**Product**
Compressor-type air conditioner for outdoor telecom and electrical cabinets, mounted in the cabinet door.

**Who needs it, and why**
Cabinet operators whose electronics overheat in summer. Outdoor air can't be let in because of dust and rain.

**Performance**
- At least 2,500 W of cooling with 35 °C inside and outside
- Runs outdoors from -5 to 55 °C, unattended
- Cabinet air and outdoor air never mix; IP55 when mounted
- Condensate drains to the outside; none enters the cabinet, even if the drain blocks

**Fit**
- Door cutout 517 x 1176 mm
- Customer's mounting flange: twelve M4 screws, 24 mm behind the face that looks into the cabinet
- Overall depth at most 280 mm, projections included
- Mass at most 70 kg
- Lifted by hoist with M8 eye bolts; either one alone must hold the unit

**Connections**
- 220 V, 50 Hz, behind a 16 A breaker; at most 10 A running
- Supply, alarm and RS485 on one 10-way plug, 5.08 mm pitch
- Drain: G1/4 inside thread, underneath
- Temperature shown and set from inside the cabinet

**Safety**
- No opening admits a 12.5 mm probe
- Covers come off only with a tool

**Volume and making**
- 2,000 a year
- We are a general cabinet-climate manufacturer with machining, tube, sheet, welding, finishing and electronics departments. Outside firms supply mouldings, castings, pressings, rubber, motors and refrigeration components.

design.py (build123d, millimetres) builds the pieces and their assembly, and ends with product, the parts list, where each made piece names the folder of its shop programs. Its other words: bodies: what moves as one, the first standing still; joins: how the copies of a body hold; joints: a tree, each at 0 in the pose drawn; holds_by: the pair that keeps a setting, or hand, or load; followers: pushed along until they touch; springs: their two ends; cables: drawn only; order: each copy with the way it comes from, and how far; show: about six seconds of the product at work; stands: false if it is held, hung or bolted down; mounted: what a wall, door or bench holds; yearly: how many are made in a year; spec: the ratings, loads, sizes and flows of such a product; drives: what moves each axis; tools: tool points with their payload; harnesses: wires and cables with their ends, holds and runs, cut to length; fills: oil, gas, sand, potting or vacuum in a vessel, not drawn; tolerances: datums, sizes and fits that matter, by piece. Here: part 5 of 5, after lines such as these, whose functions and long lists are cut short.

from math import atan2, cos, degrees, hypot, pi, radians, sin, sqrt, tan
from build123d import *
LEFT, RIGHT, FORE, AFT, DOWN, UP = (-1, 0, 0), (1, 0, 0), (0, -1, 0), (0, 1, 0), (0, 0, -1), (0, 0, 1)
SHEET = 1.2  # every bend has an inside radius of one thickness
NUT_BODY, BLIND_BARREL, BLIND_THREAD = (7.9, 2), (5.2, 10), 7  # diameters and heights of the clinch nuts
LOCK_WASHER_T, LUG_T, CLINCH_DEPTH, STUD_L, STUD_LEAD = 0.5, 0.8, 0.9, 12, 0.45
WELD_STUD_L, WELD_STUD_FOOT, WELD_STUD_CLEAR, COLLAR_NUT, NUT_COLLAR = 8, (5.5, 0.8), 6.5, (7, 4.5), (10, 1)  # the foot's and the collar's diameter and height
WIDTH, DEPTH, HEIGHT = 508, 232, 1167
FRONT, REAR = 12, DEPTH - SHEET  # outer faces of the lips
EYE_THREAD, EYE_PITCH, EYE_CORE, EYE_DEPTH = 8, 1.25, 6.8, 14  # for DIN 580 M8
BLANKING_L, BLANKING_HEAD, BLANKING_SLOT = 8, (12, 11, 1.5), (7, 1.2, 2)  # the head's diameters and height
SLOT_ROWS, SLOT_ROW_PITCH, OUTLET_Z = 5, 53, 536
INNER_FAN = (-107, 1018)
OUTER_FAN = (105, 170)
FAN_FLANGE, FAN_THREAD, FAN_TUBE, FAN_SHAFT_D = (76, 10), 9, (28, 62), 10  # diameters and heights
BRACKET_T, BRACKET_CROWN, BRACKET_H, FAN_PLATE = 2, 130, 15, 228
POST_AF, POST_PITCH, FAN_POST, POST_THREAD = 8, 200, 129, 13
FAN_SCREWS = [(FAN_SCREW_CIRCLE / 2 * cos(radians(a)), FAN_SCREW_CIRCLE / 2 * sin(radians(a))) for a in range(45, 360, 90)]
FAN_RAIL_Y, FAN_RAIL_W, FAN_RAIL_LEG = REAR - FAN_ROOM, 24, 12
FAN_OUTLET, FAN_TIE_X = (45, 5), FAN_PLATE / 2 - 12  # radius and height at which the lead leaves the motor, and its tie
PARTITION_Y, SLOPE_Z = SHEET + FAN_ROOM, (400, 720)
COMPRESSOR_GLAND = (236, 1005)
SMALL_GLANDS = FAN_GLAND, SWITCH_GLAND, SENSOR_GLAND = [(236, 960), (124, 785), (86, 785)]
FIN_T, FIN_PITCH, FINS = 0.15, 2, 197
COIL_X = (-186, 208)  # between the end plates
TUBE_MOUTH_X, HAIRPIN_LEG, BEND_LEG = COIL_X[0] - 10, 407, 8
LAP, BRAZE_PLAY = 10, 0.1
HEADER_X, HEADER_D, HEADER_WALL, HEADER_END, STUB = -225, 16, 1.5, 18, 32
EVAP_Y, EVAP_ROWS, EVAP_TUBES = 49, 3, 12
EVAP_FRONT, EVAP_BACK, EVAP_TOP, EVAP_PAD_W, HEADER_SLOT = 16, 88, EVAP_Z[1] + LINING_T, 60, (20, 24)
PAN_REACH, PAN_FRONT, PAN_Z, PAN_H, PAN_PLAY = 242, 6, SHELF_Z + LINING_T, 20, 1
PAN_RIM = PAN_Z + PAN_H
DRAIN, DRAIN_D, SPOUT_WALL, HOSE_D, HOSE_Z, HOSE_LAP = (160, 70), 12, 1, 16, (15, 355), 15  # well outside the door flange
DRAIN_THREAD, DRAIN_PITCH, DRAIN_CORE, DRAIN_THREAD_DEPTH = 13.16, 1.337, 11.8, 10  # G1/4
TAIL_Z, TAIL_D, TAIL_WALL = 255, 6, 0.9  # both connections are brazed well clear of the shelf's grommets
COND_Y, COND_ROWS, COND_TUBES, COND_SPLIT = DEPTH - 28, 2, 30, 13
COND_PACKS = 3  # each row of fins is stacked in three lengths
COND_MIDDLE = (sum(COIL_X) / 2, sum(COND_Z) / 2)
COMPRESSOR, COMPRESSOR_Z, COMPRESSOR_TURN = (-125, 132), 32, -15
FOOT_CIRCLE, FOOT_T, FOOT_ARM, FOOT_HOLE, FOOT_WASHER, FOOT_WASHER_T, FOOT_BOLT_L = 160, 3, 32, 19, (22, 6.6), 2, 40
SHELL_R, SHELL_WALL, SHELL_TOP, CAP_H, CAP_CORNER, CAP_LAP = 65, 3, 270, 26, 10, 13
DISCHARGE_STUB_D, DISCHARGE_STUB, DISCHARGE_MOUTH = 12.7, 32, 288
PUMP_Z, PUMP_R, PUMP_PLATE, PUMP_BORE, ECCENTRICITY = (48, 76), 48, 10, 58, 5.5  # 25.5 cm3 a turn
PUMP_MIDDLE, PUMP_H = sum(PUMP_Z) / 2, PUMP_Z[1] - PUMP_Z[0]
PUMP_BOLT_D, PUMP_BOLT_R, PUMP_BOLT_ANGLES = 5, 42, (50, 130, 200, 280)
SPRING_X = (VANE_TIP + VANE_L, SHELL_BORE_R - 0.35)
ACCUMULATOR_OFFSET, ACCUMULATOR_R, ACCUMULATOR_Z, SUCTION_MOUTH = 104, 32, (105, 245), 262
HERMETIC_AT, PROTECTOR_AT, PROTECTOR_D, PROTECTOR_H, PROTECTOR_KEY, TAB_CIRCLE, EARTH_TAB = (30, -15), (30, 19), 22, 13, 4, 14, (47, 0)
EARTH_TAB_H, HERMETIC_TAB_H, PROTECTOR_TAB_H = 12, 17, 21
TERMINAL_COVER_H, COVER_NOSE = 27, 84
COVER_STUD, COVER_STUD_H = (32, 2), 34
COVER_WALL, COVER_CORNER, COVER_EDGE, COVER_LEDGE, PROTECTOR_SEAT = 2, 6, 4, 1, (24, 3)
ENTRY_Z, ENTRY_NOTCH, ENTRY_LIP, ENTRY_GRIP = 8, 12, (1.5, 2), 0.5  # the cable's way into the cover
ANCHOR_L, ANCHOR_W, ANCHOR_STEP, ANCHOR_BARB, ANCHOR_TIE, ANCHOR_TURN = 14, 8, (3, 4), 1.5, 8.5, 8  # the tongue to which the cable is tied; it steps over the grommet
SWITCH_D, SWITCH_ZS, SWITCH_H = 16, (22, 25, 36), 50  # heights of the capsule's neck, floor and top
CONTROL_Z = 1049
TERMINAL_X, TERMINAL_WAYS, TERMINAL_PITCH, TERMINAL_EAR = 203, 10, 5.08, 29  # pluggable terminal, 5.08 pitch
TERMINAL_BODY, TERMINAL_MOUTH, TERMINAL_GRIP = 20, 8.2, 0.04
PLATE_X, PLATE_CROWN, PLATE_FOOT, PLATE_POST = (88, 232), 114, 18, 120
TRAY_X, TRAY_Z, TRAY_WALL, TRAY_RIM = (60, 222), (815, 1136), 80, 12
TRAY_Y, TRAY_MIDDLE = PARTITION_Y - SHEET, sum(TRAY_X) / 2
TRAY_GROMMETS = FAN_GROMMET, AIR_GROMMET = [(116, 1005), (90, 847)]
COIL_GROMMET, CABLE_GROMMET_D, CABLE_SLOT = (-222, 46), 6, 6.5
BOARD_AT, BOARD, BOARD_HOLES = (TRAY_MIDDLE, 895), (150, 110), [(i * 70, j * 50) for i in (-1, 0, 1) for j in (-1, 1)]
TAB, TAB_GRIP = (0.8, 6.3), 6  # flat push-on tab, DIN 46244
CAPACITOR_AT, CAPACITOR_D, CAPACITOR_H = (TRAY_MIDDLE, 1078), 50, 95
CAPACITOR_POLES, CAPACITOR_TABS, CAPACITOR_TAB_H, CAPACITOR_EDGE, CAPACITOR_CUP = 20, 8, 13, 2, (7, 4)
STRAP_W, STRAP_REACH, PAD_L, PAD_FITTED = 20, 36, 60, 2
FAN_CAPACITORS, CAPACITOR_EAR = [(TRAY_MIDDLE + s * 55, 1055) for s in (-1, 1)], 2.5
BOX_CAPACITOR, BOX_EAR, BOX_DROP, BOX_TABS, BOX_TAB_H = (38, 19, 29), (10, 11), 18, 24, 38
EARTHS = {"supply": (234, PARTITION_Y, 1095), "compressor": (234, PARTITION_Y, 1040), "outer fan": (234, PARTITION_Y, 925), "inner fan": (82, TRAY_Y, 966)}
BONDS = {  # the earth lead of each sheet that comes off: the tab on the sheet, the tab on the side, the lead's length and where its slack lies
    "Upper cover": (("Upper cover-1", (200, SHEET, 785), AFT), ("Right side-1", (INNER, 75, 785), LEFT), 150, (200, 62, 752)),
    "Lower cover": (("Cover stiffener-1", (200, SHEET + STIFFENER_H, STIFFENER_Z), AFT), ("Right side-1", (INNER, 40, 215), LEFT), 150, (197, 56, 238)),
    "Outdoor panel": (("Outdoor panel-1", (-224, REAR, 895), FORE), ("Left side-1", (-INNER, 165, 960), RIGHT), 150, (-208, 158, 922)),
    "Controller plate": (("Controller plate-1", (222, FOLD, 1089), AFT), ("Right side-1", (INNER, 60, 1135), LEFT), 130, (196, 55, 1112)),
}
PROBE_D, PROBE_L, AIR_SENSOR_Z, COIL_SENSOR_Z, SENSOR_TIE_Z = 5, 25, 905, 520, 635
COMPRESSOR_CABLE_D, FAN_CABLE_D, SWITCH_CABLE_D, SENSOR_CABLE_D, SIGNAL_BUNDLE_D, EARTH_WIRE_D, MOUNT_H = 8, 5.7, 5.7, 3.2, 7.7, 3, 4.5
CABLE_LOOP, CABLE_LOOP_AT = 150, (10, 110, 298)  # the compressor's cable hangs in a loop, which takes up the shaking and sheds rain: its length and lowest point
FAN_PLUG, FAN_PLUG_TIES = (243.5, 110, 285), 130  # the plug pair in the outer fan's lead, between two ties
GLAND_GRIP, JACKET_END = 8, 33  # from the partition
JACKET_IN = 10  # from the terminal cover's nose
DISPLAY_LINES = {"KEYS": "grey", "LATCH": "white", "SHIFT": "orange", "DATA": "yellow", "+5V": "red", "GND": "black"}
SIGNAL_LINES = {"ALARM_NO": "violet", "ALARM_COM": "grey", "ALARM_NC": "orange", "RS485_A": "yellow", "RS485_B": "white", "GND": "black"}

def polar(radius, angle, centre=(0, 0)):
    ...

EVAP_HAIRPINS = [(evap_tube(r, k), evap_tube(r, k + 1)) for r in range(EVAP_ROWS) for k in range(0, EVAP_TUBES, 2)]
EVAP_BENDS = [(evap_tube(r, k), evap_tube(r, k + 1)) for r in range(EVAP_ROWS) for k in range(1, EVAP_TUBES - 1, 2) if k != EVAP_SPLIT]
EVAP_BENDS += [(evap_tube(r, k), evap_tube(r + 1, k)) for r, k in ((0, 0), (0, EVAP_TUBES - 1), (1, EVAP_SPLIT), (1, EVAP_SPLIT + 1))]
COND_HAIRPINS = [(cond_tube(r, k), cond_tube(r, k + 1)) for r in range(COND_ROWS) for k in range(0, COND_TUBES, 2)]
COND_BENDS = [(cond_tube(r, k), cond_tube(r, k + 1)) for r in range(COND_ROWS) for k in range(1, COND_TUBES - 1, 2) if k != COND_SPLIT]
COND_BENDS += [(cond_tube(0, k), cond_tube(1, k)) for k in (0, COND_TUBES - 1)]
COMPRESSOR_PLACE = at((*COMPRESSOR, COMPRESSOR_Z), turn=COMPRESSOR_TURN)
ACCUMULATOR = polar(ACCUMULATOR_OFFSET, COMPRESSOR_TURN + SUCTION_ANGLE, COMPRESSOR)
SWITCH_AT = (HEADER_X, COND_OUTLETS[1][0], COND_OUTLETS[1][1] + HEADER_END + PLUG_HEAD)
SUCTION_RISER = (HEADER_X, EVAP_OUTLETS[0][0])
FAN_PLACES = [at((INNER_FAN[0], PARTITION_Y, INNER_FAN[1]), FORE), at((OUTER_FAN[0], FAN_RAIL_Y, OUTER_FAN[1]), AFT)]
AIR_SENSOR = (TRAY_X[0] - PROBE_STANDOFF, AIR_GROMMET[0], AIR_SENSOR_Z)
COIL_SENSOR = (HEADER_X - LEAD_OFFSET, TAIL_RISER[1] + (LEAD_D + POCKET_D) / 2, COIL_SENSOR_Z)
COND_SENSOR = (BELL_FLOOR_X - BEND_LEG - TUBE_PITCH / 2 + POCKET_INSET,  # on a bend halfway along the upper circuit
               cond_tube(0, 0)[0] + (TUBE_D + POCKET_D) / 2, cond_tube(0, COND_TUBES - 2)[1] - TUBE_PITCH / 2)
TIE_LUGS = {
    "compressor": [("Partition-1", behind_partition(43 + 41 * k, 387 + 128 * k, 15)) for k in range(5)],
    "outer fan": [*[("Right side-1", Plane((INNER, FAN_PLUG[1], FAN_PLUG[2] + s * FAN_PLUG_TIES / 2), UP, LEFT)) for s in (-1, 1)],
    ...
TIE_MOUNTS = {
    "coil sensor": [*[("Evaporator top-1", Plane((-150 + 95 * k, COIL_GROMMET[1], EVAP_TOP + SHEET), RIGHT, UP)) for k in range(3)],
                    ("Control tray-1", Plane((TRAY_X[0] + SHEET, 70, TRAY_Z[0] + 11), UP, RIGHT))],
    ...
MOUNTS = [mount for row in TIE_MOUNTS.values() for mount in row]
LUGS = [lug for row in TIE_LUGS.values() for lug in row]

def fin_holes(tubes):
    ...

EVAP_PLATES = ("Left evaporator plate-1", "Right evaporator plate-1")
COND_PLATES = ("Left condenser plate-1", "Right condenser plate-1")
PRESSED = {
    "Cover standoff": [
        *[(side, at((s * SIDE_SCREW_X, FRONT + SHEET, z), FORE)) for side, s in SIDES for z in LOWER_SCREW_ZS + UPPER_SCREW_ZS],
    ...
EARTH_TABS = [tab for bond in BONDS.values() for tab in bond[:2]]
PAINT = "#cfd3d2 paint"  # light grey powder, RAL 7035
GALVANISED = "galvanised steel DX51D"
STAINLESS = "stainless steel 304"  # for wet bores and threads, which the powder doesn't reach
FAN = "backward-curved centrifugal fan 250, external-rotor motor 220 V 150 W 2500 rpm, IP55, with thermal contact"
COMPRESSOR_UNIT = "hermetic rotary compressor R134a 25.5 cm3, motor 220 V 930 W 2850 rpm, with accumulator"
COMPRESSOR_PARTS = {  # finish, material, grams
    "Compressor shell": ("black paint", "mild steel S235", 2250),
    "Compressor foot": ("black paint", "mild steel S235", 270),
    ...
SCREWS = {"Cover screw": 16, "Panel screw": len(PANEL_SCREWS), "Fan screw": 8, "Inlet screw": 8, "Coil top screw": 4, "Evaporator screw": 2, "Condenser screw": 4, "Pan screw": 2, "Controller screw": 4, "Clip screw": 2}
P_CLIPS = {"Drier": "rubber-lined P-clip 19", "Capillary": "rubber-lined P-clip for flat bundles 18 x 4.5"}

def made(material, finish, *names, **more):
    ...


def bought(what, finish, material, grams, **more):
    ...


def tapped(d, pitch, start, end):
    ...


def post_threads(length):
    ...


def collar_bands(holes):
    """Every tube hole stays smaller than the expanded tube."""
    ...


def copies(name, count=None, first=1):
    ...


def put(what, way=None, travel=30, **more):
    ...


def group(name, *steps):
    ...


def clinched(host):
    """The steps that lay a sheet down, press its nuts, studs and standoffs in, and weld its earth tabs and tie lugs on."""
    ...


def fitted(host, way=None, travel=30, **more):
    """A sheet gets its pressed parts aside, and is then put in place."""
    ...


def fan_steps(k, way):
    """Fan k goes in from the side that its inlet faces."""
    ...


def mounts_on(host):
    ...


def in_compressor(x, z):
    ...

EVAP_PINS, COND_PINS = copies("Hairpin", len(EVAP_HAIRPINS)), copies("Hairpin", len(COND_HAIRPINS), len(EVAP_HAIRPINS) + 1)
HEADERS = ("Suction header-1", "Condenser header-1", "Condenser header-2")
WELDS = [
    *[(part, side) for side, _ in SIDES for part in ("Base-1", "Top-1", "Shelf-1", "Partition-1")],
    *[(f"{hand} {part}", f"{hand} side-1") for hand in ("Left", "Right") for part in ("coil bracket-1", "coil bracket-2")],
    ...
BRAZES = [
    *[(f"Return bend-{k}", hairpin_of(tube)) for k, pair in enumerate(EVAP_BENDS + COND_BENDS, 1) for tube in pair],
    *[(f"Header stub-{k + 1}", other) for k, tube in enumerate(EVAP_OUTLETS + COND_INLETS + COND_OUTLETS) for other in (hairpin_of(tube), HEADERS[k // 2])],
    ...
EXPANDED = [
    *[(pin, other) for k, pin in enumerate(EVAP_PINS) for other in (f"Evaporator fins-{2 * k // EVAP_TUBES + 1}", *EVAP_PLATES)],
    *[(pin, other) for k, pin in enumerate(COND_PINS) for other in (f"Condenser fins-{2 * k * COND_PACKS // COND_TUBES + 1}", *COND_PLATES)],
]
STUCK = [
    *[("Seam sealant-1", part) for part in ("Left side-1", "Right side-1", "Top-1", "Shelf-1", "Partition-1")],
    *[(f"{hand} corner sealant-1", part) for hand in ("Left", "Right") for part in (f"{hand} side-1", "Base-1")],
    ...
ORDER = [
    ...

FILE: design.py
    # The compressor slides in from behind with its suction line.
    group("compressor",
          put([copy for name in COMPRESSOR_PARTS for copy in copies(name, len(PUMP_BOLT_ANGLES) if name == "Pump bolt" else 1)]),
          put("Suction line-1", UP, 15), put("Charging tee-1", UP, 15), put("Suction stub-1", UP, 15), put("Charging tube-1", RIGHT, 10),
          put(copies("Foot grommet", 3), DOWN), put(copies("Foot sleeve", 3), DOWN)),
    put("@compressor", path=[(0, 0, 8), (11, 0, 0), (0, 240, 0)]),
    *[put(f"{name}-{k}", path=[(0, 0, 40), (0, out, 0)]) for k, out in enumerate((120, 50, -80), 1) for name in ("Foot washer", "Foot bolt")],
    # The condenser is laced, expanded and brazed on the bench, and lowered into the compressor's stub.
    group("condenser",
          put(COND_PLATES[1]), *[put(pack, LEFT) for pack in copies("Condenser fins", COND_ROWS * COND_PACKS)], put(COND_PLATES[0], LEFT), put(COND_PINS, RIGHT, HAIRPIN_LEG),
          put(copies("Return bend", len(COND_BENDS), len(EVAP_BENDS) + 1), LEFT), put(copies("Header stub", 4, 3), LEFT),
          put(list(HEADERS[1:]), LEFT), put(["Header cap-2", "Liquid reducer-2"], UP, 15), put(["Discharge reducer-1", "Liquid reducer-1"], DOWN, 15),
          put(["Discharge stay grommet-1", "Liquid stay grommet-1"], UP, 10),
          put("Liquid line-1", DOWN, 360), put("Filter drier-1", DOWN, 15), put("Discharge line-1", DOWN, 600), put("Pressure switch-1", UP, 15),
          put("Sensor pocket-2", LEFT)),
    put("@condenser", path=[(0, 0, LAP + 1), (3, 0, 0), (0, 150, 0)]),
    put(copies("Condenser screw"), AFT, 60),
    # The evaporator comes in from the front and is lowered through pan and shelf.
    group("evaporator",
          *clinched(EVAP_PLATES[1]), *[put(pack, LEFT) for pack in copies("Evaporator fins", EVAP_ROWS)], *fitted(EVAP_PLATES[0], LEFT), put(EVAP_PINS, RIGHT, HAIRPIN_LEG),
          put(copies("Return bend", len(EVAP_BENDS)), LEFT), put(copies("Header stub", 2) + copies("Feeder bush", 2), LEFT),
          put(HEADERS[0], LEFT), put("Header cap-1", UP, 15), put("Lower feeder-1", LEFT), put("Upper feeder-1", LEFT), put("Distributor-1", DOWN, 15), put("Distributor tail-1", DOWN, 15),
          put("Sensor pocket-1", LEFT),
          group("coil top", put("Evaporator top-1"), put("Coil top pad-1", DOWN), put("Evaporator seal-1", FORE), put([*mounts_on("Evaporator top-1"), "Cable grommet-3"], UP)),
          put("@coil top", UP), put(copies("Coil top screw"), UP, 15),
          put("Temperature sensor-2", UP)),
    put("@evaporator", path=[(0, 0, PAN_RIM + 3 - TAIL_Z), (0, -100, 0)]),
    put(copies("Evaporator screw"), FORE, 90),
    put(copies("Pan screw"), FORE, 25),
    put("Capillary-1", path=[(0, 0, -LAP - 2), (0, -130, 0)]),
    # The circuit is tested, evacuated, charged and pinched off. Only then are the cables' free ends brought to compressor, switch and condenser.
    put("Temperature sensor-3", path=[(0, 0, -30), (-15, 0, 0), (0, 50, 0)]),
    put("Suction lagging-1", in_place="opened"),
    put("Capillary tie-1", in_place="tied"),
    *[put([f"{name} clip liner-1", f"{name} clip-1"], in_place="opened") for name in P_CLIPS],
    put(copies("Clip screw"), path=[(0, 30, 0), (25, 0, 0), (0, 40, 0), (0, 0, 22), (0, 70, 0)]),
    put("Terminal gasket-1", path=[(0, 0, COVER_STUD_H + 1), (20, 0, 0), (0, 160, 0)]),
    put("Overload protector-1", path=[(0, 0, 20), (0, 110, 0)]),
    put("Terminal grommet-1", path=[(0, 0, 10), (20, 0, 0), (0, 160, 0)]),
    put("Terminal cover-1", path=[(0, 0, COVER_STUD_H + 1), (20, 0, 0), (0, 160, 0)]),
    *[put(f"Terminal cover {part}-1", path=[(0, 0, 10), (0, 130, 0)]) for part in ("washer", "nut")],
    put(copies("Side block", 2), UP, 40),
    *fan_steps(1, FORE),
    *fan_steps(2, AFT),
    # Electrics
    group("tray",
          *clinched("Control tray-1"), put(mounts_on("Control tray-1"), RIGHT, 10),
          put("Air sensor clip-1", LEFT, 10), put("Temperature sensor-1", DOWN),
          put("Control board-1", FORE), put(copies("Board screw", len(BOARD_HOLES)), FORE, 15),
          put("Capacitor pad-1", FORE), put("Run capacitor-1", FORE), put("Capacitor strap-1", FORE, 60), put(copies("Fan capacitor", 2), FORE), put(copies("Capacitor nut", 4), FORE, 15)),
    put("@tray", FORE, 150),
    put(copies("Cable grommet", 2), path=[(-12, 0, 0), (0, 0, -15), (0, -130, 0)]),
    put(copies("Tray washer", 2), FORE, 150),
    put(copies("Tray nut", 2), FORE, 150),
    put(copies("Earth washer", len(EARTHS)), path=[(0, -15, 0), (-8, 0, 0), (0, -130, 0)]),
    put(copies("Earth nut", len(EARTHS)), path=[(0, -15, 0), (-8, 0, 0), (0, -130, 0)]),
    put(copies("Controller post", 4), FORE, 150),
    group("controller",
          *clinched("Controller plate-1"), group("display", put("Display board-1"), put("LED display-1", FORE)), put("@display", AFT), put(copies("Display screw", 4), AFT, 15),
          put("Display bezel-1", FORE), put("Terminal socket-1", FORE), put(copies("Terminal screw", 2), FORE, 15), put(copies("Terminal nut", 2), AFT, 25)),
    put("@controller", FORE, 40),
    put(copies("Controller screw"), FORE, 25),
    # Covers
    put("Upper gasket-1", FORE),
    put("Drip lip-1", FORE),
    *fitted("Upper cover-1", FORE, 40),
    group("lower cover", put("Lower cover-1"), *fitted("Cover stiffener-1", AFT), put("Cover lining-1", AFT), put("Lower gasket-1", AFT)),
    put("@lower cover", FORE, 40),
    put(copies("Cover screw"), FORE, 15),
    put("Terminal plug-1", FORE, 15),
    group("outdoor panel", *clinched("Outdoor panel-1"), put("Condenser seal-1", FORE)),
    put("@outdoor panel", AFT),
    put(copies("Panel screw"), AFT, 15),
    put(copies("Blanking plug", 2), UP, 15),
]


# ======================================================================== Wiring


def along(point, way, distance):
    return tuple(Vector(point) + Vector(way) * distance)


def end(on, by, point, out, **more):
    return {"on": on, "by": by, "at": tuple(point), "out": tuple(out), **more}


def plug(ref, **more):
    return {"board": "Control board-1", "ref": ref, **more}


def stripped(point, way):
    """The jacket ends here, and the cores go on singly."""
    return {"by": "strip", "at": tuple(point), "along": tuple(way)}


def earth_lug(name, out, **fitting):
    stud = list(EARTHS).index(name) + 1
    return end(f"Earth stud-{stud}", "ring M4", along(EARTHS[name], FORE, LOCK_WASHER_T), out, row=FORE, after=f"Earth washer-{stud}", **fitting)


def tied(name, d, label="t"):
    """The ties of one cable on its lugs or mounts."""
    piece, row, every = ("Tie lug", TIE_LUGS[name], LUGS) if name in TIE_LUGS else ("Tie mount", TIE_MOUNTS[name], MOUNTS)
    return {f"{label}{k}": {"tie": f"{piece}-{every.index((host, plane)) + 1}", "at": along(plane.origin, plane.z_dir, MOUNT_H + d / 2), "along": tuple(plane.x_dir)}
            for k, (host, plane) in enumerate(row, 1)}


def in_gland(spot, height):
    return spot[0], PARTITION_Y - height, spot[1]


def gripped(by, spot):
    return {"by": by, "at": in_gland(spot, GLAND_GRIP), "along": FORE}


def on_compressor(spot, height):
    return tuple((COMPRESSOR_PLACE * Pos(*spot, SHELL_TOP + height)).position)


def compressor_flag(on, centre, angle, height, heading=0):
    return end(on, "flag 6.3", on_compressor(polar(TAB_CIRCLE / 2, angle, centre), height), (*polar(1, COMPRESSOR_TURN + heading), 0), after="Overload protector-1")


def capacitor_spade(pole, tab):
    point = (CAPACITOR_AT[0] + (pole * CAPACITOR_POLES + tab * CAPACITOR_TABS) / 2, TRAY_Y - PAD_FITTED - CAPACITOR_D / 2, CAPACITOR_AT[1] - CAPACITOR_H / 2 - CAPACITOR_TAB_H + TAB_GRIP)
    return end("Run capacitor-1", "spade 6.3", point, DOWN, after="@tray", fitted_in_place=True)


def terminal_clamp(way):
    """Ways count from the top: live, neutral, earth, one left empty, then the signal lines."""
    return TERMINAL_X, SHEET + TERMINAL_BODY, CONTROL_Z + ((TERMINAL_WAYS + 1) / 2 - way) * TERMINAL_PITCH


def fan_outlet(k):
    """The fan comes with its lead."""
    return end(f"Fan stator-{k}", "lead", (FAN_PLACES[k - 1] * Pos(FAN_OUTLET[0], 0, BRACKET_H + FAN_OUTLET[1])).position, RIGHT)


def fan_tie(k):
    return {"tie": f"Fan bracket-{k}", "at": tuple((FAN_PLACES[k - 1] * Pos(FAN_TIE_X, 0, BRACKET_H + FAN_CABLE_D / 2)).position), "along": RIGHT, "after": f"Fan screw-{4 * k}"}


def fan_plug(out, mate, **fitting):
    """One half of the sealed 250 V plug pair at which the outer fan comes off."""
    return {"by": "Deutsch 4", "at": FAN_PLUG, "out": out, "row": AFT, "mates": mate, **fitting}


def fan_cable(k, to):
    return {"kind": "4x0.5 cable", "d": FAN_CABLE_D, "from": "motor", "to": to,
            "cores": [[f"FAN{k}", "1", "1", "black", 0.7], ["N", "2", "2", "blue", 0.5], [f"AUX{k}", "3", "3", "brown", 0.4], ["PE", "4", "4", "green-yellow"]]}


def fan_harness(name, k, after, motor_end, strip_end, lug_out, holds, runs):
    """The capacitor lies between neutral and the auxiliary winding."""
    x, z = FAN_CAPACITORS[k - 1]
    tabs = [end(f"Fan capacitor-{k}", "spade 6.3", (x + s * BOX_TABS / 2, TRAY_Y - BOX_TAB_H + TAB_GRIP, z - BOX_DROP), FORE, after="@tray") for s in (2 * k - 3, 3 - 2 * k)]
    return {
        "name": name.capitalize(), "after": after,
        "ends": {"motor": motor_end, "strip": strip_end, "board": plug(f"J{k + 2}", after="@tray", keyed="white and red housings"),
                 "aux": tabs[0], "link": tabs[1], "earth": earth_lug(name, lug_out)},
        "holds": holds, "runs": runs, "cables": [fan_cable(k, "strip")],
        "wires": [[f"FAN{k}", "strip.1", "board.1", "0.5 mm2 black", 0.7], ["N", "strip.2", "board.3", "0.5 mm2 blue", 0.5], [f"AUX{k}", "strip.3", "aux.1", "0.5 mm2 brown", 0.4],
                  ["PE", "strip.4", "earth.1", "0.5 mm2 green-yellow"], ["N", "board.4", "link.1", "0.5 mm2 blue", 0.4]],
    }


def probe_lead(k, middle, out):
    return end(f"Temperature sensor-{k}", "lead", along(middle, out, PROBE_L / 2), out)


def probe_cable(net, to):
    return {"kind": "2x0.14 cable", "d": SENSOR_CABLE_D, "from": "probe", "to": to, "cores": [[net, "1", "1", "white", 0.001], ["GND", "2", "2", "brown", 0.001]]}


def sensor_harness(name, k, ref, net, middle, out, holds, run):
    return {
        "name": name, "after": "@tray",
        "ends": {"probe": probe_lead(k, middle, out), "board": plug(ref, fitted_in_place=True)},
        "holds": holds, "runs": [run], "cables": [probe_cable(net, "board")],
    }


def earth_lead(name, on_sheet, on_side, length, slack):
    """It is long enough to be pulled off its tab by hand once the sheet is unscrewed."""
    ends = {label: end(f"Earth tab-{EARTH_TABS.index(tab) + 1}", "spade 6.3", along(*tab[1:], EARTH_TAB_H - TAB_GRIP), tab[2]) for label, tab in (("sheet", on_sheet), ("side", on_side))}
    return {"name": f"{name} earth", "after": "Controller post-1", "ends": ends, "runs": [["sheet", length, slack, "side"]],
            "wires": [["PE", "sheet.1", "side.1", "1.5 mm2 green-yellow silicone"]]}


NOSE = (*polar(1, COMPRESSOR_TURN), 0)
SWITCH_TOP = along(SWITCH_AT, UP, SWITCH_H)
OUTER_FAN_TIES = tied("outer fan", FAN_CABLE_D)
HARNESSES = [
    {
        "name": "Supply", "after": "Earth washer-1",
        "ends": {"terminal": end("Terminal socket-1", "ferrule", terminal_clamp(2), AFT, pins={net: terminal_clamp(way) for way, net in enumerate(("L", "N", "PE"), 1)}),
                 "board": plug("J1"), "earth": earth_lug("supply", UP)},
        "holds": {"fork": {"at": along(terminal_clamp(2), AFT, 40), "along": AFT}, **tied("supply earth", EARTH_WIRE_D, "e")},
        "runs": [["terminal", 36, "fork"], {"via": ["fork", 150, (170, 68, 1035), (159, 95, 985), "board"], "cover": "sleeve"}, ["fork", 85, "e1", 90, "earth"]],
        "wires": [["L", "terminal.L", "board.1", "1.5 mm2 brown", 9], ["N", "terminal.N", "board.2", "1.5 mm2 blue", 9], ["PE", "terminal.PE", "earth.1", "1.5 mm2 green-yellow"]],
    },
    {
        "name": "Compressor", "after": "Foot bolt-3",  # silicone, for the hot cap; its upper ends are crimped once it is through the gland
        "ends": {"protector": compressor_flag("Overload protector-1", PROTECTOR_AT, 0, 17), "protected": compressor_flag("Overload protector-1", PROTECTOR_AT, 180, 17, -90),
                 "common": compressor_flag("Compressor terminal-1", HERMETIC_AT, 180, 13, 90), "run": compressor_flag("Compressor terminal-1", HERMETIC_AT, 60, 13),
                 "start": compressor_flag("Compressor terminal-1", HERMETIC_AT, -60, 13),
                 "shell": end("Compressor top cap-1", "flag 6.3", on_compressor(EARTH_TAB, 8), (*polar(1, COMPRESSOR_TURN + 90), 0), after="Overload protector-1"),
                 "low": stripped(on_compressor((COVER_NOSE - JACKET_IN, 0), ENTRY_Z), NOSE), "high": stripped(in_gland(COMPRESSOR_GLAND, JACKET_END), FORE),
                 "board": plug("J2", after="@tray"), "feed": capacitor_spade(-1, -1), "neutral": capacitor_spade(-1, 1), "phase": capacitor_spade(1, 1), "earth": earth_lug("compressor", UP, fitted_in_place=True)},
        "holds": {"entry": {"by": "Terminal grommet-1", "at": on_compressor((COVER_NOSE - COVER_WALL / 2, 0), ENTRY_Z), "along": NOSE, "after": "Terminal grommet-1"},
                  "anchor": {"tie": "Terminal cover-1", "at": on_compressor(polar(ANCHOR_TIE, ANCHOR_TURN, (COVER_NOSE, 0)), ENTRY_Z), "along": RIGHT, "after": "Terminal cover nut-1"},
                  **tied("compressor", COMPRESSOR_CABLE_D), **tied("compressor earth", EARTH_WIRE_D, "e"),
                  "gland": gripped("Gland-1", COMPRESSOR_GLAND), "fork": {"at": (180, 90, 997), "along": LEFT}},
        "runs": [["protected", 28, "common"], ["protector", 42, "low"], ["run", 40, "low"], ["start", 46, "low"], ["shell", 58, on_compressor((54, 21), 9), on_compressor((62, 6), 8), "low"],
                 ["low", JACKET_IN - COVER_WALL / 2, "entry", ANCHOR_TIE + COVER_WALL / 2, "anchor", CABLE_LOOP, CABLE_LOOP_AT, "t1", 137, "t2", 137, "t3", 137, "t4", 136, "t5", 140, "gland", JACKET_END - GLAND_GRIP, "high"],
                 ["high", 72, "e1", 120, "earth"], {"via": ["high", 70, "fork"], "cover": "ties"}, ["fork", 45, "phase"], ["fork", 65, "neutral"], ["fork", 90, "board"], ["board", 65, "feed"]],
        "cables": [{"kind": "4x1.5 silicone cable", "d": COMPRESSOR_CABLE_D, "from": "low", "to": "high",
                    "cores": [["COMP", "1", "1", "brown", 7.6], ["N", "2", "2", "blue", 6], ["START", "3", "3", "black", 3.5], ["PE", "4", "4", "green-yellow"]]}],
        "wires": [["COMP", "board.2", "high.1", "1.5 mm2 brown silicone", 7.6], ["N", "board.1", "feed.1", "1.5 mm2 blue silicone", 7.6], ["N", "neutral.1", "high.2", "1.5 mm2 blue silicone", 6],
                  ["START", "phase.1", "high.3", "1.5 mm2 black silicone", 3.5], ["PE", "earth.1", "high.4", "1.5 mm2 green-yellow silicone"],
                  ["COMP", "low.1", "protector.1", "1.5 mm2 brown silicone", 7.6], ["COMMON", "protected.1", "common.1", "1.5 mm2 brown silicone", 7.6], ["N", "low.2", "run.1", "1.5 mm2 blue silicone", 6],
                  ["START", "low.3", "start.1", "1.5 mm2 black silicone", 3.5], ["PE", "low.4", "shell.1", "1.5 mm2 green-yellow silicone"]],
    },
    fan_harness("inner fan", 1, "@fan 1", fan_outlet(1), stripped((TRAY_X[0] + 8, *FAN_GROMMET), RIGHT), UP, {"t0": fan_tie(1)},
                [["motor", 58, "t0", 78, (TRAY_X[0], *FAN_GROMMET), "strip"],
                 ["strip", 95, (84, 92, 990), "board"], ["strip", 80, (84, 82, 1014), "aux"], ["strip", 140, (118, 122, 1005), "earth"], ["board", 130, (102, 76, 1005), "link"]]),
    {
        "name": "Outer fan lead", "after": "@fan 2",
        "ends": {"motor": fan_outlet(2), "plug": fan_plug(DOWN, "Outer fan.motor")},
        "holds": {"t0": fan_tie(2), "t1": OUTER_FAN_TIES["t1"]},
        "runs": [["motor", 58, "t0", 75, "t1", 40, "plug"]], "cables": [fan_cable(2, "plug")],
    },
    # It is threaded through its gland from the cabinet's side; its crimped contacts then go into the sealed plug's housing.
    fan_harness("outer fan", 2, "Foot bolt-3", fan_plug(UP, "Outer fan lead.plug", fitted_in_place=True), stripped(in_gland(FAN_GLAND, JACKET_END), FORE), DOWN,
                {**{name: tie for name, tie in OUTER_FAN_TIES.items() if name != "t1"}, "gland": gripped("Small gland-1", FAN_GLAND)},
                [["motor", 40, "t2", 72, "t3", 142, "t4", 142, "t5", 142, "t6", 140, "gland", JACKET_END - GLAND_GRIP, "strip"],
                 ["strip", 65, "board"], ["strip", 115, (226, 72, 1000), "aux"], ["strip", 135, "earth"], ["board", 125, (188, 74, 1000), "link"]]),
    {
        "name": "Pressure switch and condenser sensor", "after": "Foot bolt-3",
        "ends": {"switch": end("Pressure switch-1", "Superseal 2", SWITCH_TOP, UP, row=AFT, after="Overload protector-1"),
                 "probe": {**probe_lead(3, COND_SENSOR, DOWN), "after": "Temperature sensor-3"},
                 "board": plug("J7", after="@tray", fitted_in_place=True), "input": plug("J11", after="@tray", fitted_in_place=True)},
        "holds": {**tied("switch", SWITCH_CABLE_D + SENSOR_CABLE_D), **tied("condenser sensor", SENSOR_CABLE_D, "s"),
                  "gland": gripped("Small gland-2", SWITCH_GLAND), "wall": gripped("Sensor gland-1", SENSOR_GLAND)},
        "runs": [["switch", 125, "t1", 120, "t2", 116, "t3", 116, "t4", 145, "gland", 105, "board"],
                 ["probe", 115, (-228, 180, 1020), "s1", 101, "s2", 101, "t1"], ["t4", 135, "wall", 105, "input"]],
        "cables": [{"kind": "2x0.34 cable", "d": SWITCH_CABLE_D, "from": "switch", "to": "board", "cores": [["+12V", "1", "1", "brown", 0.12], ["HP", "2", "4", "white", 0.12]]},
                   probe_cable("T_COND", "input")],
    },
    sensor_harness("Air sensor", 1, "J5", "T_AIR", AIR_SENSOR, DOWN, {}, ["probe", 100, (42, AIR_GROMMET[0], AIR_GROMMET[1] + 12), (TRAY_X[0], *AIR_GROMMET), "board"]),
    sensor_harness("Coil sensor", 2, "J6", "T_COIL", COIL_SENSOR, UP,
                   {"t0": {"tie": HEADERS[0], "at": (HEADER_X, SUCTION_RISER[1] - (HEADER_D + SENSOR_CABLE_D) / 2, SENSOR_TIE_Z), "along": UP}, **tied("coil sensor", SENSOR_CABLE_D)},
                   ["probe", 109, "t0", 145, (*COIL_GROMMET, EVAP_TOP), "t1", 96, "t2", 96, "t3", 148, "t4", 70, "board"]),
    {
        "name": "Signals", "after": "Controller post-1",
        "ends": {"display": {"board": "Display board-1", "ref": "J1"}, "keys": plug("J8"), "lines": plug("J9"),
                 "terminal": end("Terminal socket-1", "ferrule", terminal_clamp(7.5), AFT, pins={net: terminal_clamp(way) for way, net in enumerate(SIGNAL_LINES, 5)})},
        "holds": {**tied("signals", SIGNAL_BUNDLE_D), "fork": {"at": (195, 65, 880), "along": (-1, 0, -1)}},
        "runs": [["display", 150, "t1"], {"via": ["terminal", 130, "t1"], "cover": "twisted"}, {"via": ["t1", 105, "fork"], "cover": "grey spiral"},
                 ["fork", 80, "keys"], {"via": ["fork", 70, "lines"], "cover": "twisted"}],
        "wires": [*[[net, f"keys.{k}", f"display.{k}", f"AWG24 {colour}", 0.1] for k, (net, colour) in enumerate(DISPLAY_LINES.items(), 1)],
                  *[[net, f"lines.{k}", f"terminal.{net}", f"AWG22 {colour}", 0.5] for k, (net, colour) in enumerate(SIGNAL_LINES.items(), 1)]],
    },
    *[earth_lead(name, *bond) for name, bond in BONDS.items()],
]

product = {
    "name": "Outdoor cabinet air conditioner 3000 W",
    "yearly": 2000,
    "pieces": {
        **made(GALVANISED, PAINT, "Base", "Left side", "Right side", "Top", "Shelf", "Partition", "Compressor bed", "Fan rail",
               "Left coil bracket", "Right coil bracket", "Upper cover", "Lower cover", "Outdoor panel", "Controller plate", "Drain pan", "Lifting beam", "Cover stiffener", "Partition rib", "Drier stay"),
        **made(GALVANISED, "zinc steel", "Fan bracket", "Inlet ring", "Left evaporator plate", "Right evaporator plate", "Evaporator top",
               "Left condenser plate", "Right condenser plate", "Control tray", "Capacitor strap", "Left coil rail", "Right coil rail"),
        **made(STAINLESS, PAINT, "Drain spout", "Header upstand", "Tail upstand"),
        **made(STAINLESS, PAINT, "Drain socket", threads=[tapped(DRAIN_THREAD, DRAIN_PITCH, (0, 0, 0), (0, 0, DRAIN_THREAD_DEPTH))]),
        **made(STAINLESS, PAINT, "Lifting boss", threads=[tapped(EYE_THREAD, EYE_PITCH, (0, 0, 0), (0, 0, EYE_DEPTH))]),
        **made("mild steel S235", "zinc steel", "Foot sleeve"),
        **made("free-cutting steel 11SMnPb30", "zinc steel", "Fan post", threads=post_threads(FAN_POST)),
        **made("free-cutting steel 11SMnPb30", "zinc steel", "Controller post", threads=post_threads(PLATE_POST)),
        **made("foam", "light grey foam", "Upper gasket"),  # both gaskets are soft closed-cell EPDM, 20 kPa at a quarter's squeeze
        "Lower gasket": bought("self-adhesive EPDM sponge strip 20 x 16, 1.6 m, cut, punched and glued at the corners", "light grey foam", "foam", 45),
        **made("foam", "black foam", "Condenser seal", "Inlet seal", "Evaporator seal"),  # open-cell PU, 4 kPa: anything firmer would bow the covers
        **made("foam", "black foam", "Slope lining", "Upper lining", "Pan lining", "Cover lining", "Coil top pad", "Side block", "Capacitor pad", "Pan baffle"),  # closed-cell EPDM
        **made("aluminium 3003-H14", "#123a66 paint", "Evaporator fins"),
        **made("aluminium 3003-H14", "aluminium", "Condenser fins"),
        **made("copper", "copper", "Hairpin", "Charging tube", set=True),
        **made("copper", "copper", "Return bend", "Header stub", "Suction header", "Condenser header", "Feeder bush", "Lower feeder", "Upper feeder", "Distributor tail",
               "Discharge line", "Liquid line", "Capillary", "Suction line", "Suction stub", "Sensor pocket"),
        **made("brass CW617N", "brass", "Header cap", "Discharge reducer", "Liquid reducer", "Distributor"),
        **made("FR4", "green plastic", "Control board", "Display board"),
        **made("PC", "black plastic", "Display bezel"),
        **{name: bought(COMPRESSOR_UNIT, *rest) for name, rest in COMPRESSOR_PARTS.items()},
        "Compressor top cap": bought(COMPRESSOR_UNIT, *COMPRESSOR_PARTS["Compressor top cap"],
                                     threads=[{"male": True, "d": 4, "pitch": 0.7, "from": (*COVER_STUD, TERMINAL_COVER_H - 4), "to": (*COVER_STUD, COVER_STUD_H)}]),
        "Terminal cover": bought("compressor terminal cover", "black plastic", "PBT-GF30 V0", 30),
        "Terminal gasket": bought("compressor terminal cover gasket, silicone", "black rubber", "silicone", 9),
        "Terminal grommet": bought("compressor terminal cover grommet for cable 8, silicone, slit", "black rubber", "silicone", 1),
        "Terminal cover washer": bought("bonded sealing washer M4, stainless with FKM", "stainless steel 304", "stainless steel 304", 0.6),
        "Overload protector": bought("thermal overload protector, 250 V, opens at 135 C or 10.5 A, in 10 s at 25 A, self-resetting", "black plastic", "bakelite", 12),
        "Fan stator": bought(FAN, "black paint", "aluminium A380", 1450, threads=[tapped(4, 0.7, (*spot, 0), (*spot, FAN_THREAD)) for spot in FAN_SCREWS]),
        "Fan wheel": bought(FAN, "black plastic", "PA6-GF30", 1150),
        "Filter drier": bought("copper filter drier 19 x 100, 6.35 in, 4 out", "copper", "copper", 32),
        "Pressure switch": bought("high-pressure switch 26 bar, self-resetting, stub 6.35, with sealed two-way socket", "brass", "brass C260", 35),
        "Suction lagging": bought("slit foam pipe insulation 13 x 6", "black foam", "foam", 10),
        "Charging tee": bought("copper reducing tee 12.7 x 12.7 x 6.35", "copper", "copper", 16),
        **{f"{name} clip": bought(what, "stainless steel 304", "stainless steel 304", 4.5, flexible=True) for name, what in P_CLIPS.items()},
        **{f"{name} clip liner": bought(what, "black rubber", "rubber EPDM", 0.7) for name, what in P_CLIPS.items()},
        "Capillary tie": bought("cable tie 3.6 x 100", "black plastic", "PA6", 0.4),
        "Discharge stay grommet": bought("rubber grommet 9.5 in hole 13.5", "black rubber", "rubber EPDM", 1),
        "Liquid stay grommet": bought("rubber grommet 6.35 in hole 10.35", "black rubber", "rubber EPDM", 0.7),
        **{f"{bead} sealant": bought(f"neutral silicone sealant, bead {metres} m", "light grey rubber", "silicone", grams)
           for bead, metres, grams in (("Seam", 3.1, 48), ("Left corner", 0.07, 0.8), ("Right corner", 0.07, 0.8))},
        "Roof weld": bought("welding rod ER70S-6, seam 0.25 m, ground flush", PAINT, "mild steel S235", 2.5),
        "Drip lip": bought("self-adhesive EPDM lip profile 6 x 17, 0.48 m, cut and punched", "black rubber", "rubber EPDM", 12),
        "Rail stud": bought("weld stud ISO13918 PT M4x8", STAINLESS, STAINLESS, 0.8,
                            threads=[{"male": True, "d": 4, "pitch": 0.7, "from": (0, 0, WELD_STUD_FOOT[1]), "to": (0, 0, WELD_STUD_L)}]),
        "Rail nut": bought("serrated flange nut DIN6923 M4", STAINLESS, STAINLESS, 1.4, threads=[tapped(4, 0.7, (0, 0, 0), (0, 0, COLLAR_NUT[1]))]),
        "Blanking plug": bought("threaded blanking plug M8", "#cfd3d2 plastic", "ASA", 0.6, threads=[{"male": True, "d": EYE_THREAD, "pitch": EYE_PITCH, "from": (0, 0, 0), "to": (0, 0, -BLANKING_L)}]),
        "Foot grommet": bought("compressor mounting grommet 28 x 27, bore 14, 50 Shore A", "black rubber", "rubber EPDM", 10),
        "Foot washer": bought("extra large washer ISO7094 M6", "stainless steel 304", "stainless steel 304", 5.5),
        "Drain hose": bought("drain hose 11 x 16, 340 long", "grey rubber", "rubber EPDM", 35),
        "Hose clip": bought("spring band hose clip 16", "stainless steel 304", "stainless spring steel 301", 3),
        "Drain grommet": bought("rubber grommet 11 in hole 16", "black rubber", "rubber EPDM", 1),
        "Overflow duckbill": bought("duckbill check valve for tube 12", "black rubber", "silicone", 1.5),
        "Header drip bush": bought("flanged rubber bush 15 x 20", "black rubber", "rubber EPDM", 2),
        "Tail drip bush": bought("flanged rubber bush 5 x 10", "black rubber", "rubber EPDM", 0.8),
        "Cable grommet": bought("split cable grommet 6 in hole 10", "black rubber", "rubber EPDM", 0.7),
        "Suction grommet": bought("rubber grommet 15 in hole 20", "black rubber", "rubber EPDM", 1.5),
        "Liquid grommet": bought("rubber grommet 5 in hole 10", "black rubber", "rubber EPDM", 0.7),
        "Run capacitor": bought("motor run capacitor 40 uF 450 V, 50 x 95", "aluminium", "aluminium 1050-H14", 210),
        "Fan capacitor": bought("motor run capacitor 4 uF 450 V, box with ear", "black plastic", "PBT-GF30 V0", 30),
        "LED display": bought("LED display, two red digits 20 mm", "#3a0c14 plastic", "PC", 9),
        "Terminal socket": bought("through-panel socket with screw clamps, pluggable 5.08, 10 ways, 300 V 12 A", "#1fae74 plastic", "PA6 V0", 24),
        "Terminal plug": bought("screw terminal plug, pluggable 5.08, 10 ways, 300 V 12 A", "#1fae74 plastic", "PA6 V0", 17),
        "Temperature sensor": bought("NTC thermistor probe 10k, 5 x 25, with lead", "copper", "copper", 4),
        "Air sensor clip": bought("self-adhesive clip 5", "white plastic", "PA6", 1),
        "Tie mount": bought("self-adhesive cable tie mount 19 x 19", "white plastic", "PA6", 1),
        "Tie lug": bought("weld-on cable tie base 11", "stainless steel 304", "stainless steel 304", 2.7),
        "Gland": {"bought": "GLAND M16"},
        "Gland nut": bought("gland lock nut M16 x 1.5", "grey plastic", "PA6", 2, threads=[tapped(16, 1.5, (0, 0, 0), (0, 0, 5))]),
        **{name: {"bought": "GLAND M12"} for name in ("Small gland", "Sensor gland")},
        "Small gland nut": bought("gland lock nut M12 x 1.5", "grey plastic", "PA6", 1, threads=[tapped(12, 1.5, (0, 0, 0), (0, 0, 5))]),
        **{name: {"bought": "ISO7045 M4x8", "finish": "stainless steel 304"} for name in SCREWS},
        "Fan screw": {"bought": "ISO7045 M4x10", "finish": "stainless steel 304"},
        **{name: {"bought": "ISO7045 M3x8", "finish": "stainless steel 304"} for name in ("Board screw", "Display screw", "Terminal screw")},
        **{name: {"bought": "ISO4032 M4", "finish": "stainless steel 304"} for name in ("Capacitor nut", "Tray nut", "Earth nut", "Terminal cover nut")},
        **{name: {"bought": "STUD M4x12"} for name in ("Stud", "Earth stud")},
        "Terminal nut": bought("self-locking nut DIN985 M3", "zinc steel", "bolt steel 23MnB4", 0.5, threads=[tapped(3, 0.5, (0, 0, 0), (0, 0, 4))]),
        "Earth tab": bought("weld-on earth tab 6.3 x 0.8", "stainless steel 304", "stainless steel 304", 0.8),
        "Foot bolt": {"bought": f"ISO4017 M6x{FOOT_BOLT_L}", "finish": "stainless steel 304"},
        **{name: bought("serrated lock washer DIN6798 A M4", "stainless steel 304", "stainless spring steel 301", 0.15) for name in ("Earth washer", "Tray washer", "Fan lock washer")},
        "Clinch nut": {"bought": "CLINCH M4"},
        "Flange nut": bought("blind self-clinching nut M4", "zinc steel", "cold-heading steel C10C", 1.3, threads=[tapped(4, 0.7, (0, 0, -CLINCH_DEPTH), (0, 0, BLIND_THREAD))]),
        "Foot nut": {"bought": "CLINCH M6"},
        "Cover standoff": {"bought": "STANDOFF M4x12"},
        "Board standoff": {"bought": "STANDOFF M3x10"},
    },
    "bodies": {
        "frame": ["Base-1"],
        "inner wheel": ["Fan wheel-1"],
        "outer wheel": ["Fan wheel-2"],
        "crank": ["Crankshaft-1", "Oil paddle-1", "Compressor rotor-1", "Rotor cage-1", "Lower balance weight-1", "Upper balance weight-1"],
        "piston": ["Rolling piston-1"],
        "vane": ["Vane-1"],
    },
    "joins": [
        *[[f"{name}-{k}", host, "press"] for name, places in PRESSED.items() for k, (host, _) in enumerate(places, 1)],
        *[[*pair, how] for pairs, how in ((WELDS, "weld"), (BRAZES, "solder"), (EXPANDED, "crimp"), (STUCK, "glue")) for pair in pairs],
        # The hose is stretched over its tails; the spring clips are drawn as fitted.
        ["Hose clip-1", "Drain hose-1", "clamp"], ["Hose clip-2", "Drain hose-1", "clamp"], ["Drain hose-1", "Drain socket-1", "press"], ["Drain hose-1", "Drain spout-1", "press"],
        ["Air sensor clip-1", "Temperature sensor-1", "clamp"], ["Drier clip liner-1", "Filter drier-1", "clamp"], ["Capillary clip liner-1", "Capillary-1", "clamp"],
        ["Overflow duckbill-1", "Drain spout-2", "press"], ["Header drip bush-1", "Header upstand-1", "press"], ["Tail drip bush-1", "Tail upstand-1", "press"],
        ["LED display-1", "Display board-1", "solder"], ["Capillary tie-1", "Capillary-1", "tie"],
        ["Terminal plug-1", "Terminal socket-1", "press"],  # it is held by its ten contact springs and pulls out by hand
    ],

    "joints": [
        {"name": "inner fan", "type": "hinge", "on": "frame", "moves": "inner wheel", "at": (INNER_FAN[0], PARTITION_Y - 50, INNER_FAN[1]), "axis": FORE},
        {"name": "outer fan", "type": "hinge", "on": "frame", "moves": "outer wheel", "at": (OUTER_FAN[0], FAN_RAIL_Y + 50, OUTER_FAN[1]), "axis": AFT},
        {"name": "compressor", "type": "hinge", "on": "frame", "moves": "crank", "at": in_compressor(0, PUMP_Z[1] + 20), "axis": DOWN},
        {"name": "piston", "type": "hinge", "on": "crank", "moves": "piston", "at": in_compressor(-ECCENTRICITY, PUMP_MIDDLE), "axis": UP, "holds_by": "load"},
        {"name": "vane", "type": "slide", "on": "frame", "moves": "vane", "at": in_compressor(SPRING_X[0] - 8, PUMP_MIDDLE), "axis": (*polar(1, COMPRESSOR_TURN), 0), "range": [0, 2 * ECCENTRICITY]},
    ],
    "followers": [{"joint": "vane", "between": ["Vane-1", "Rolling piston-1"], "toward": -1}],
    "springs": [{"copy": "Vane spring-1", "from": ["vane", in_compressor(SPRING_X[0], PUMP_MIDDLE)], "to": ["frame", in_compressor(SPRING_X[1], PUMP_MIDDLE)]}],
    "drives": [
        {"joint": "inner fan", "by": ["Fan stator-1", "Fan wheel-1"], "rated": 0.35, "peak": 0.5, "speed": 15000, "brake": False},
        {"joint": "outer fan", "by": ["Fan stator-2", "Fan wheel-2"], "rated": 0.35, "peak": 0.5, "speed": 15000, "brake": False},
        {"joint": "compressor", "by": ["Compressor stator-1", "Compressor rotor-1"], "rated": 2.7, "peak": 6, "speed": 17100, "brake": False},
    ],
    "tools": [],  # it carries no work and no tool
    # Supply: 220 V 50 Hz, 5.9 A (9 A at most), from the cabinet's 16 A breaker to the green terminal; 1.5 mm2 to the 12 A slow fuse on the control board; earth to a stud of its own.
    # Supply: 12 V, 0.4 A, from the isolated module on the control board, for the relays; 5 V from it for controller, thermistors and display.
    # Compressor, 4.5 A (7.6 A at most): relay K1, 10.5 A overload protector and 40 uF; 4 x 1.5 silicone through the upper gland.
    # Fans, 0.7 A each, behind the 3.15 A fuse: phase-controlled triacs Q2 and Q3 with snubbers, 4 uF each; 4 x 0.5, the inner through the tray's grommet, the outer by a plug pair and the middle gland.
    # Pressure switch: in the coil circuit of K1; 2 x 0.34 through a low gland. Air, coil and condenser thermistors: three analogue inputs, 2 x 0.14 each, the last through the other low gland.
    # By the condensing temperature the controller slows the outer fan in cold weather, and the inner fan just before the switch would trip; the inner fan never stops.
    # By the boiling temperature it finds a unit that doesn't cool, or a starved or frozen coil, and gives the alarm.
    # Display: six wires from the control board. Alarm changeover contact and RS485: six wires to the green terminal.
    # Earth: the supply's core has a stud of its own in the welded case, and so has each motor (the inner fan's is on the tray); covers, outdoor panel and controller plate have a lead each.
    "cables": [],
    "harnesses": HARNESSES,
    "order": ORDER,
    "show": [
        {"light": True, "seconds": 0.5},
        {"move": {"inner fan": 720}, "seconds": 1.5},
        {"move": {"inner fan": 2880, "outer fan": 2160, "compressor": 1440, "piston": 1380}, "seconds": 4, "steady": True},
    ],
    "tolerances": {
        **{plate.removesuffix("-1"): collar_bands([(COIL_X[k] + (k - 0.5) * SHEET, *tube) for pair in pins for tube in pair])
           for plates, pins in ((EVAP_PLATES, EVAP_HAIRPINS), (COND_PLATES, COND_HAIRPINS)) for k, plate in enumerate(plates)},
        **{name: collar_bands([(*hole, FIN_PITCH / 2) for hole in fin_holes(tubes)]) for name, tubes in (("Evaporator fins", EVAP_TUBES), ("Condenser fins", COND_TUBES // COND_PACKS))},
    },
    "fills": [{"in": "Compressor shell-1", "of": "ester oil", "litres": 0.5}],
    "stands": False,
    "mounted": ["Left side-1", "Right side-1"],  # by the installer's door flange, which is also screwed to top and base
    # Rated 3000 W of cooling for 1230 W, with 35 C inside and out. As drawn, with 900 and 1050 m3/h of air, R134a boils at 4.9 bar absolute
    # and condenses at 14.9; 25 g/s then take about 3300 W from the cabinet for 1280 W.
    "spec": {
        "size": [WIDTH, None, HEIGHT],
        "grams": 58000,
        "volts": 220, "hz": 50, "amps": 5.9, "watts": 1230, "ka": 1.5, "bil_kv": 2.5, "cooling": "forced air", "ip": 55,  # between outdoors and the cabinet
        "watts_lost": 245,  # in the three motors and on the boards
        "use": "outdoor", "celsius": [-5, 55], "ambient": 55, "rpm": 2850,
        "flows": [
            {"of": "refrigerant R134a", "bar": 26, "in": (*COMPRESSOR, COMPRESSOR_Z + DISCHARGE_MOUTH), "out": (*ACCUMULATOR, COMPRESSOR_Z + SUCTION_MOUTH), "bore": 2},
            {"of": "water", "bar": 0, "in": (*DRAIN, PAN_Z - 2), "out": (*DRAIN, 3), "bore": 8},
            {"of": "air", "bar": 0, "in": (INNER_FAN[0], FRONT, INNER_FAN[1]), "out": (0, FRONT / 2, OUTLET_Z)},
            {"of": "air", "bar": 0, "in": (OUTER_FAN[0], REAR - FRONT, OUTER_FAN[1]), "out": (COND_MIDDLE[0], REAR - 2, COND_MIDDLE[1])},
        ],
        "loads": [
            *[{"on": boss, "newtons": 600, "way": UP} for boss in copies("Lifting boss", 2)],  # either eye bolt bears the whole unit
            *[{"in": copy, "bar": 26} for copy in ("Discharge line-1", "Condenser header-1", COND_PINS[0], "Suction header-1", "Suction line-1")],
        ],
        "mates": [["Drain socket-1", "G1/4"], ["Partition-1", "gland hole M16", in_gland(COMPRESSOR_GLAND, 0), FORE], ["Partition-1", "gland hole M12", in_gland(FAN_GLAND, 0), FORE]],
    },
}
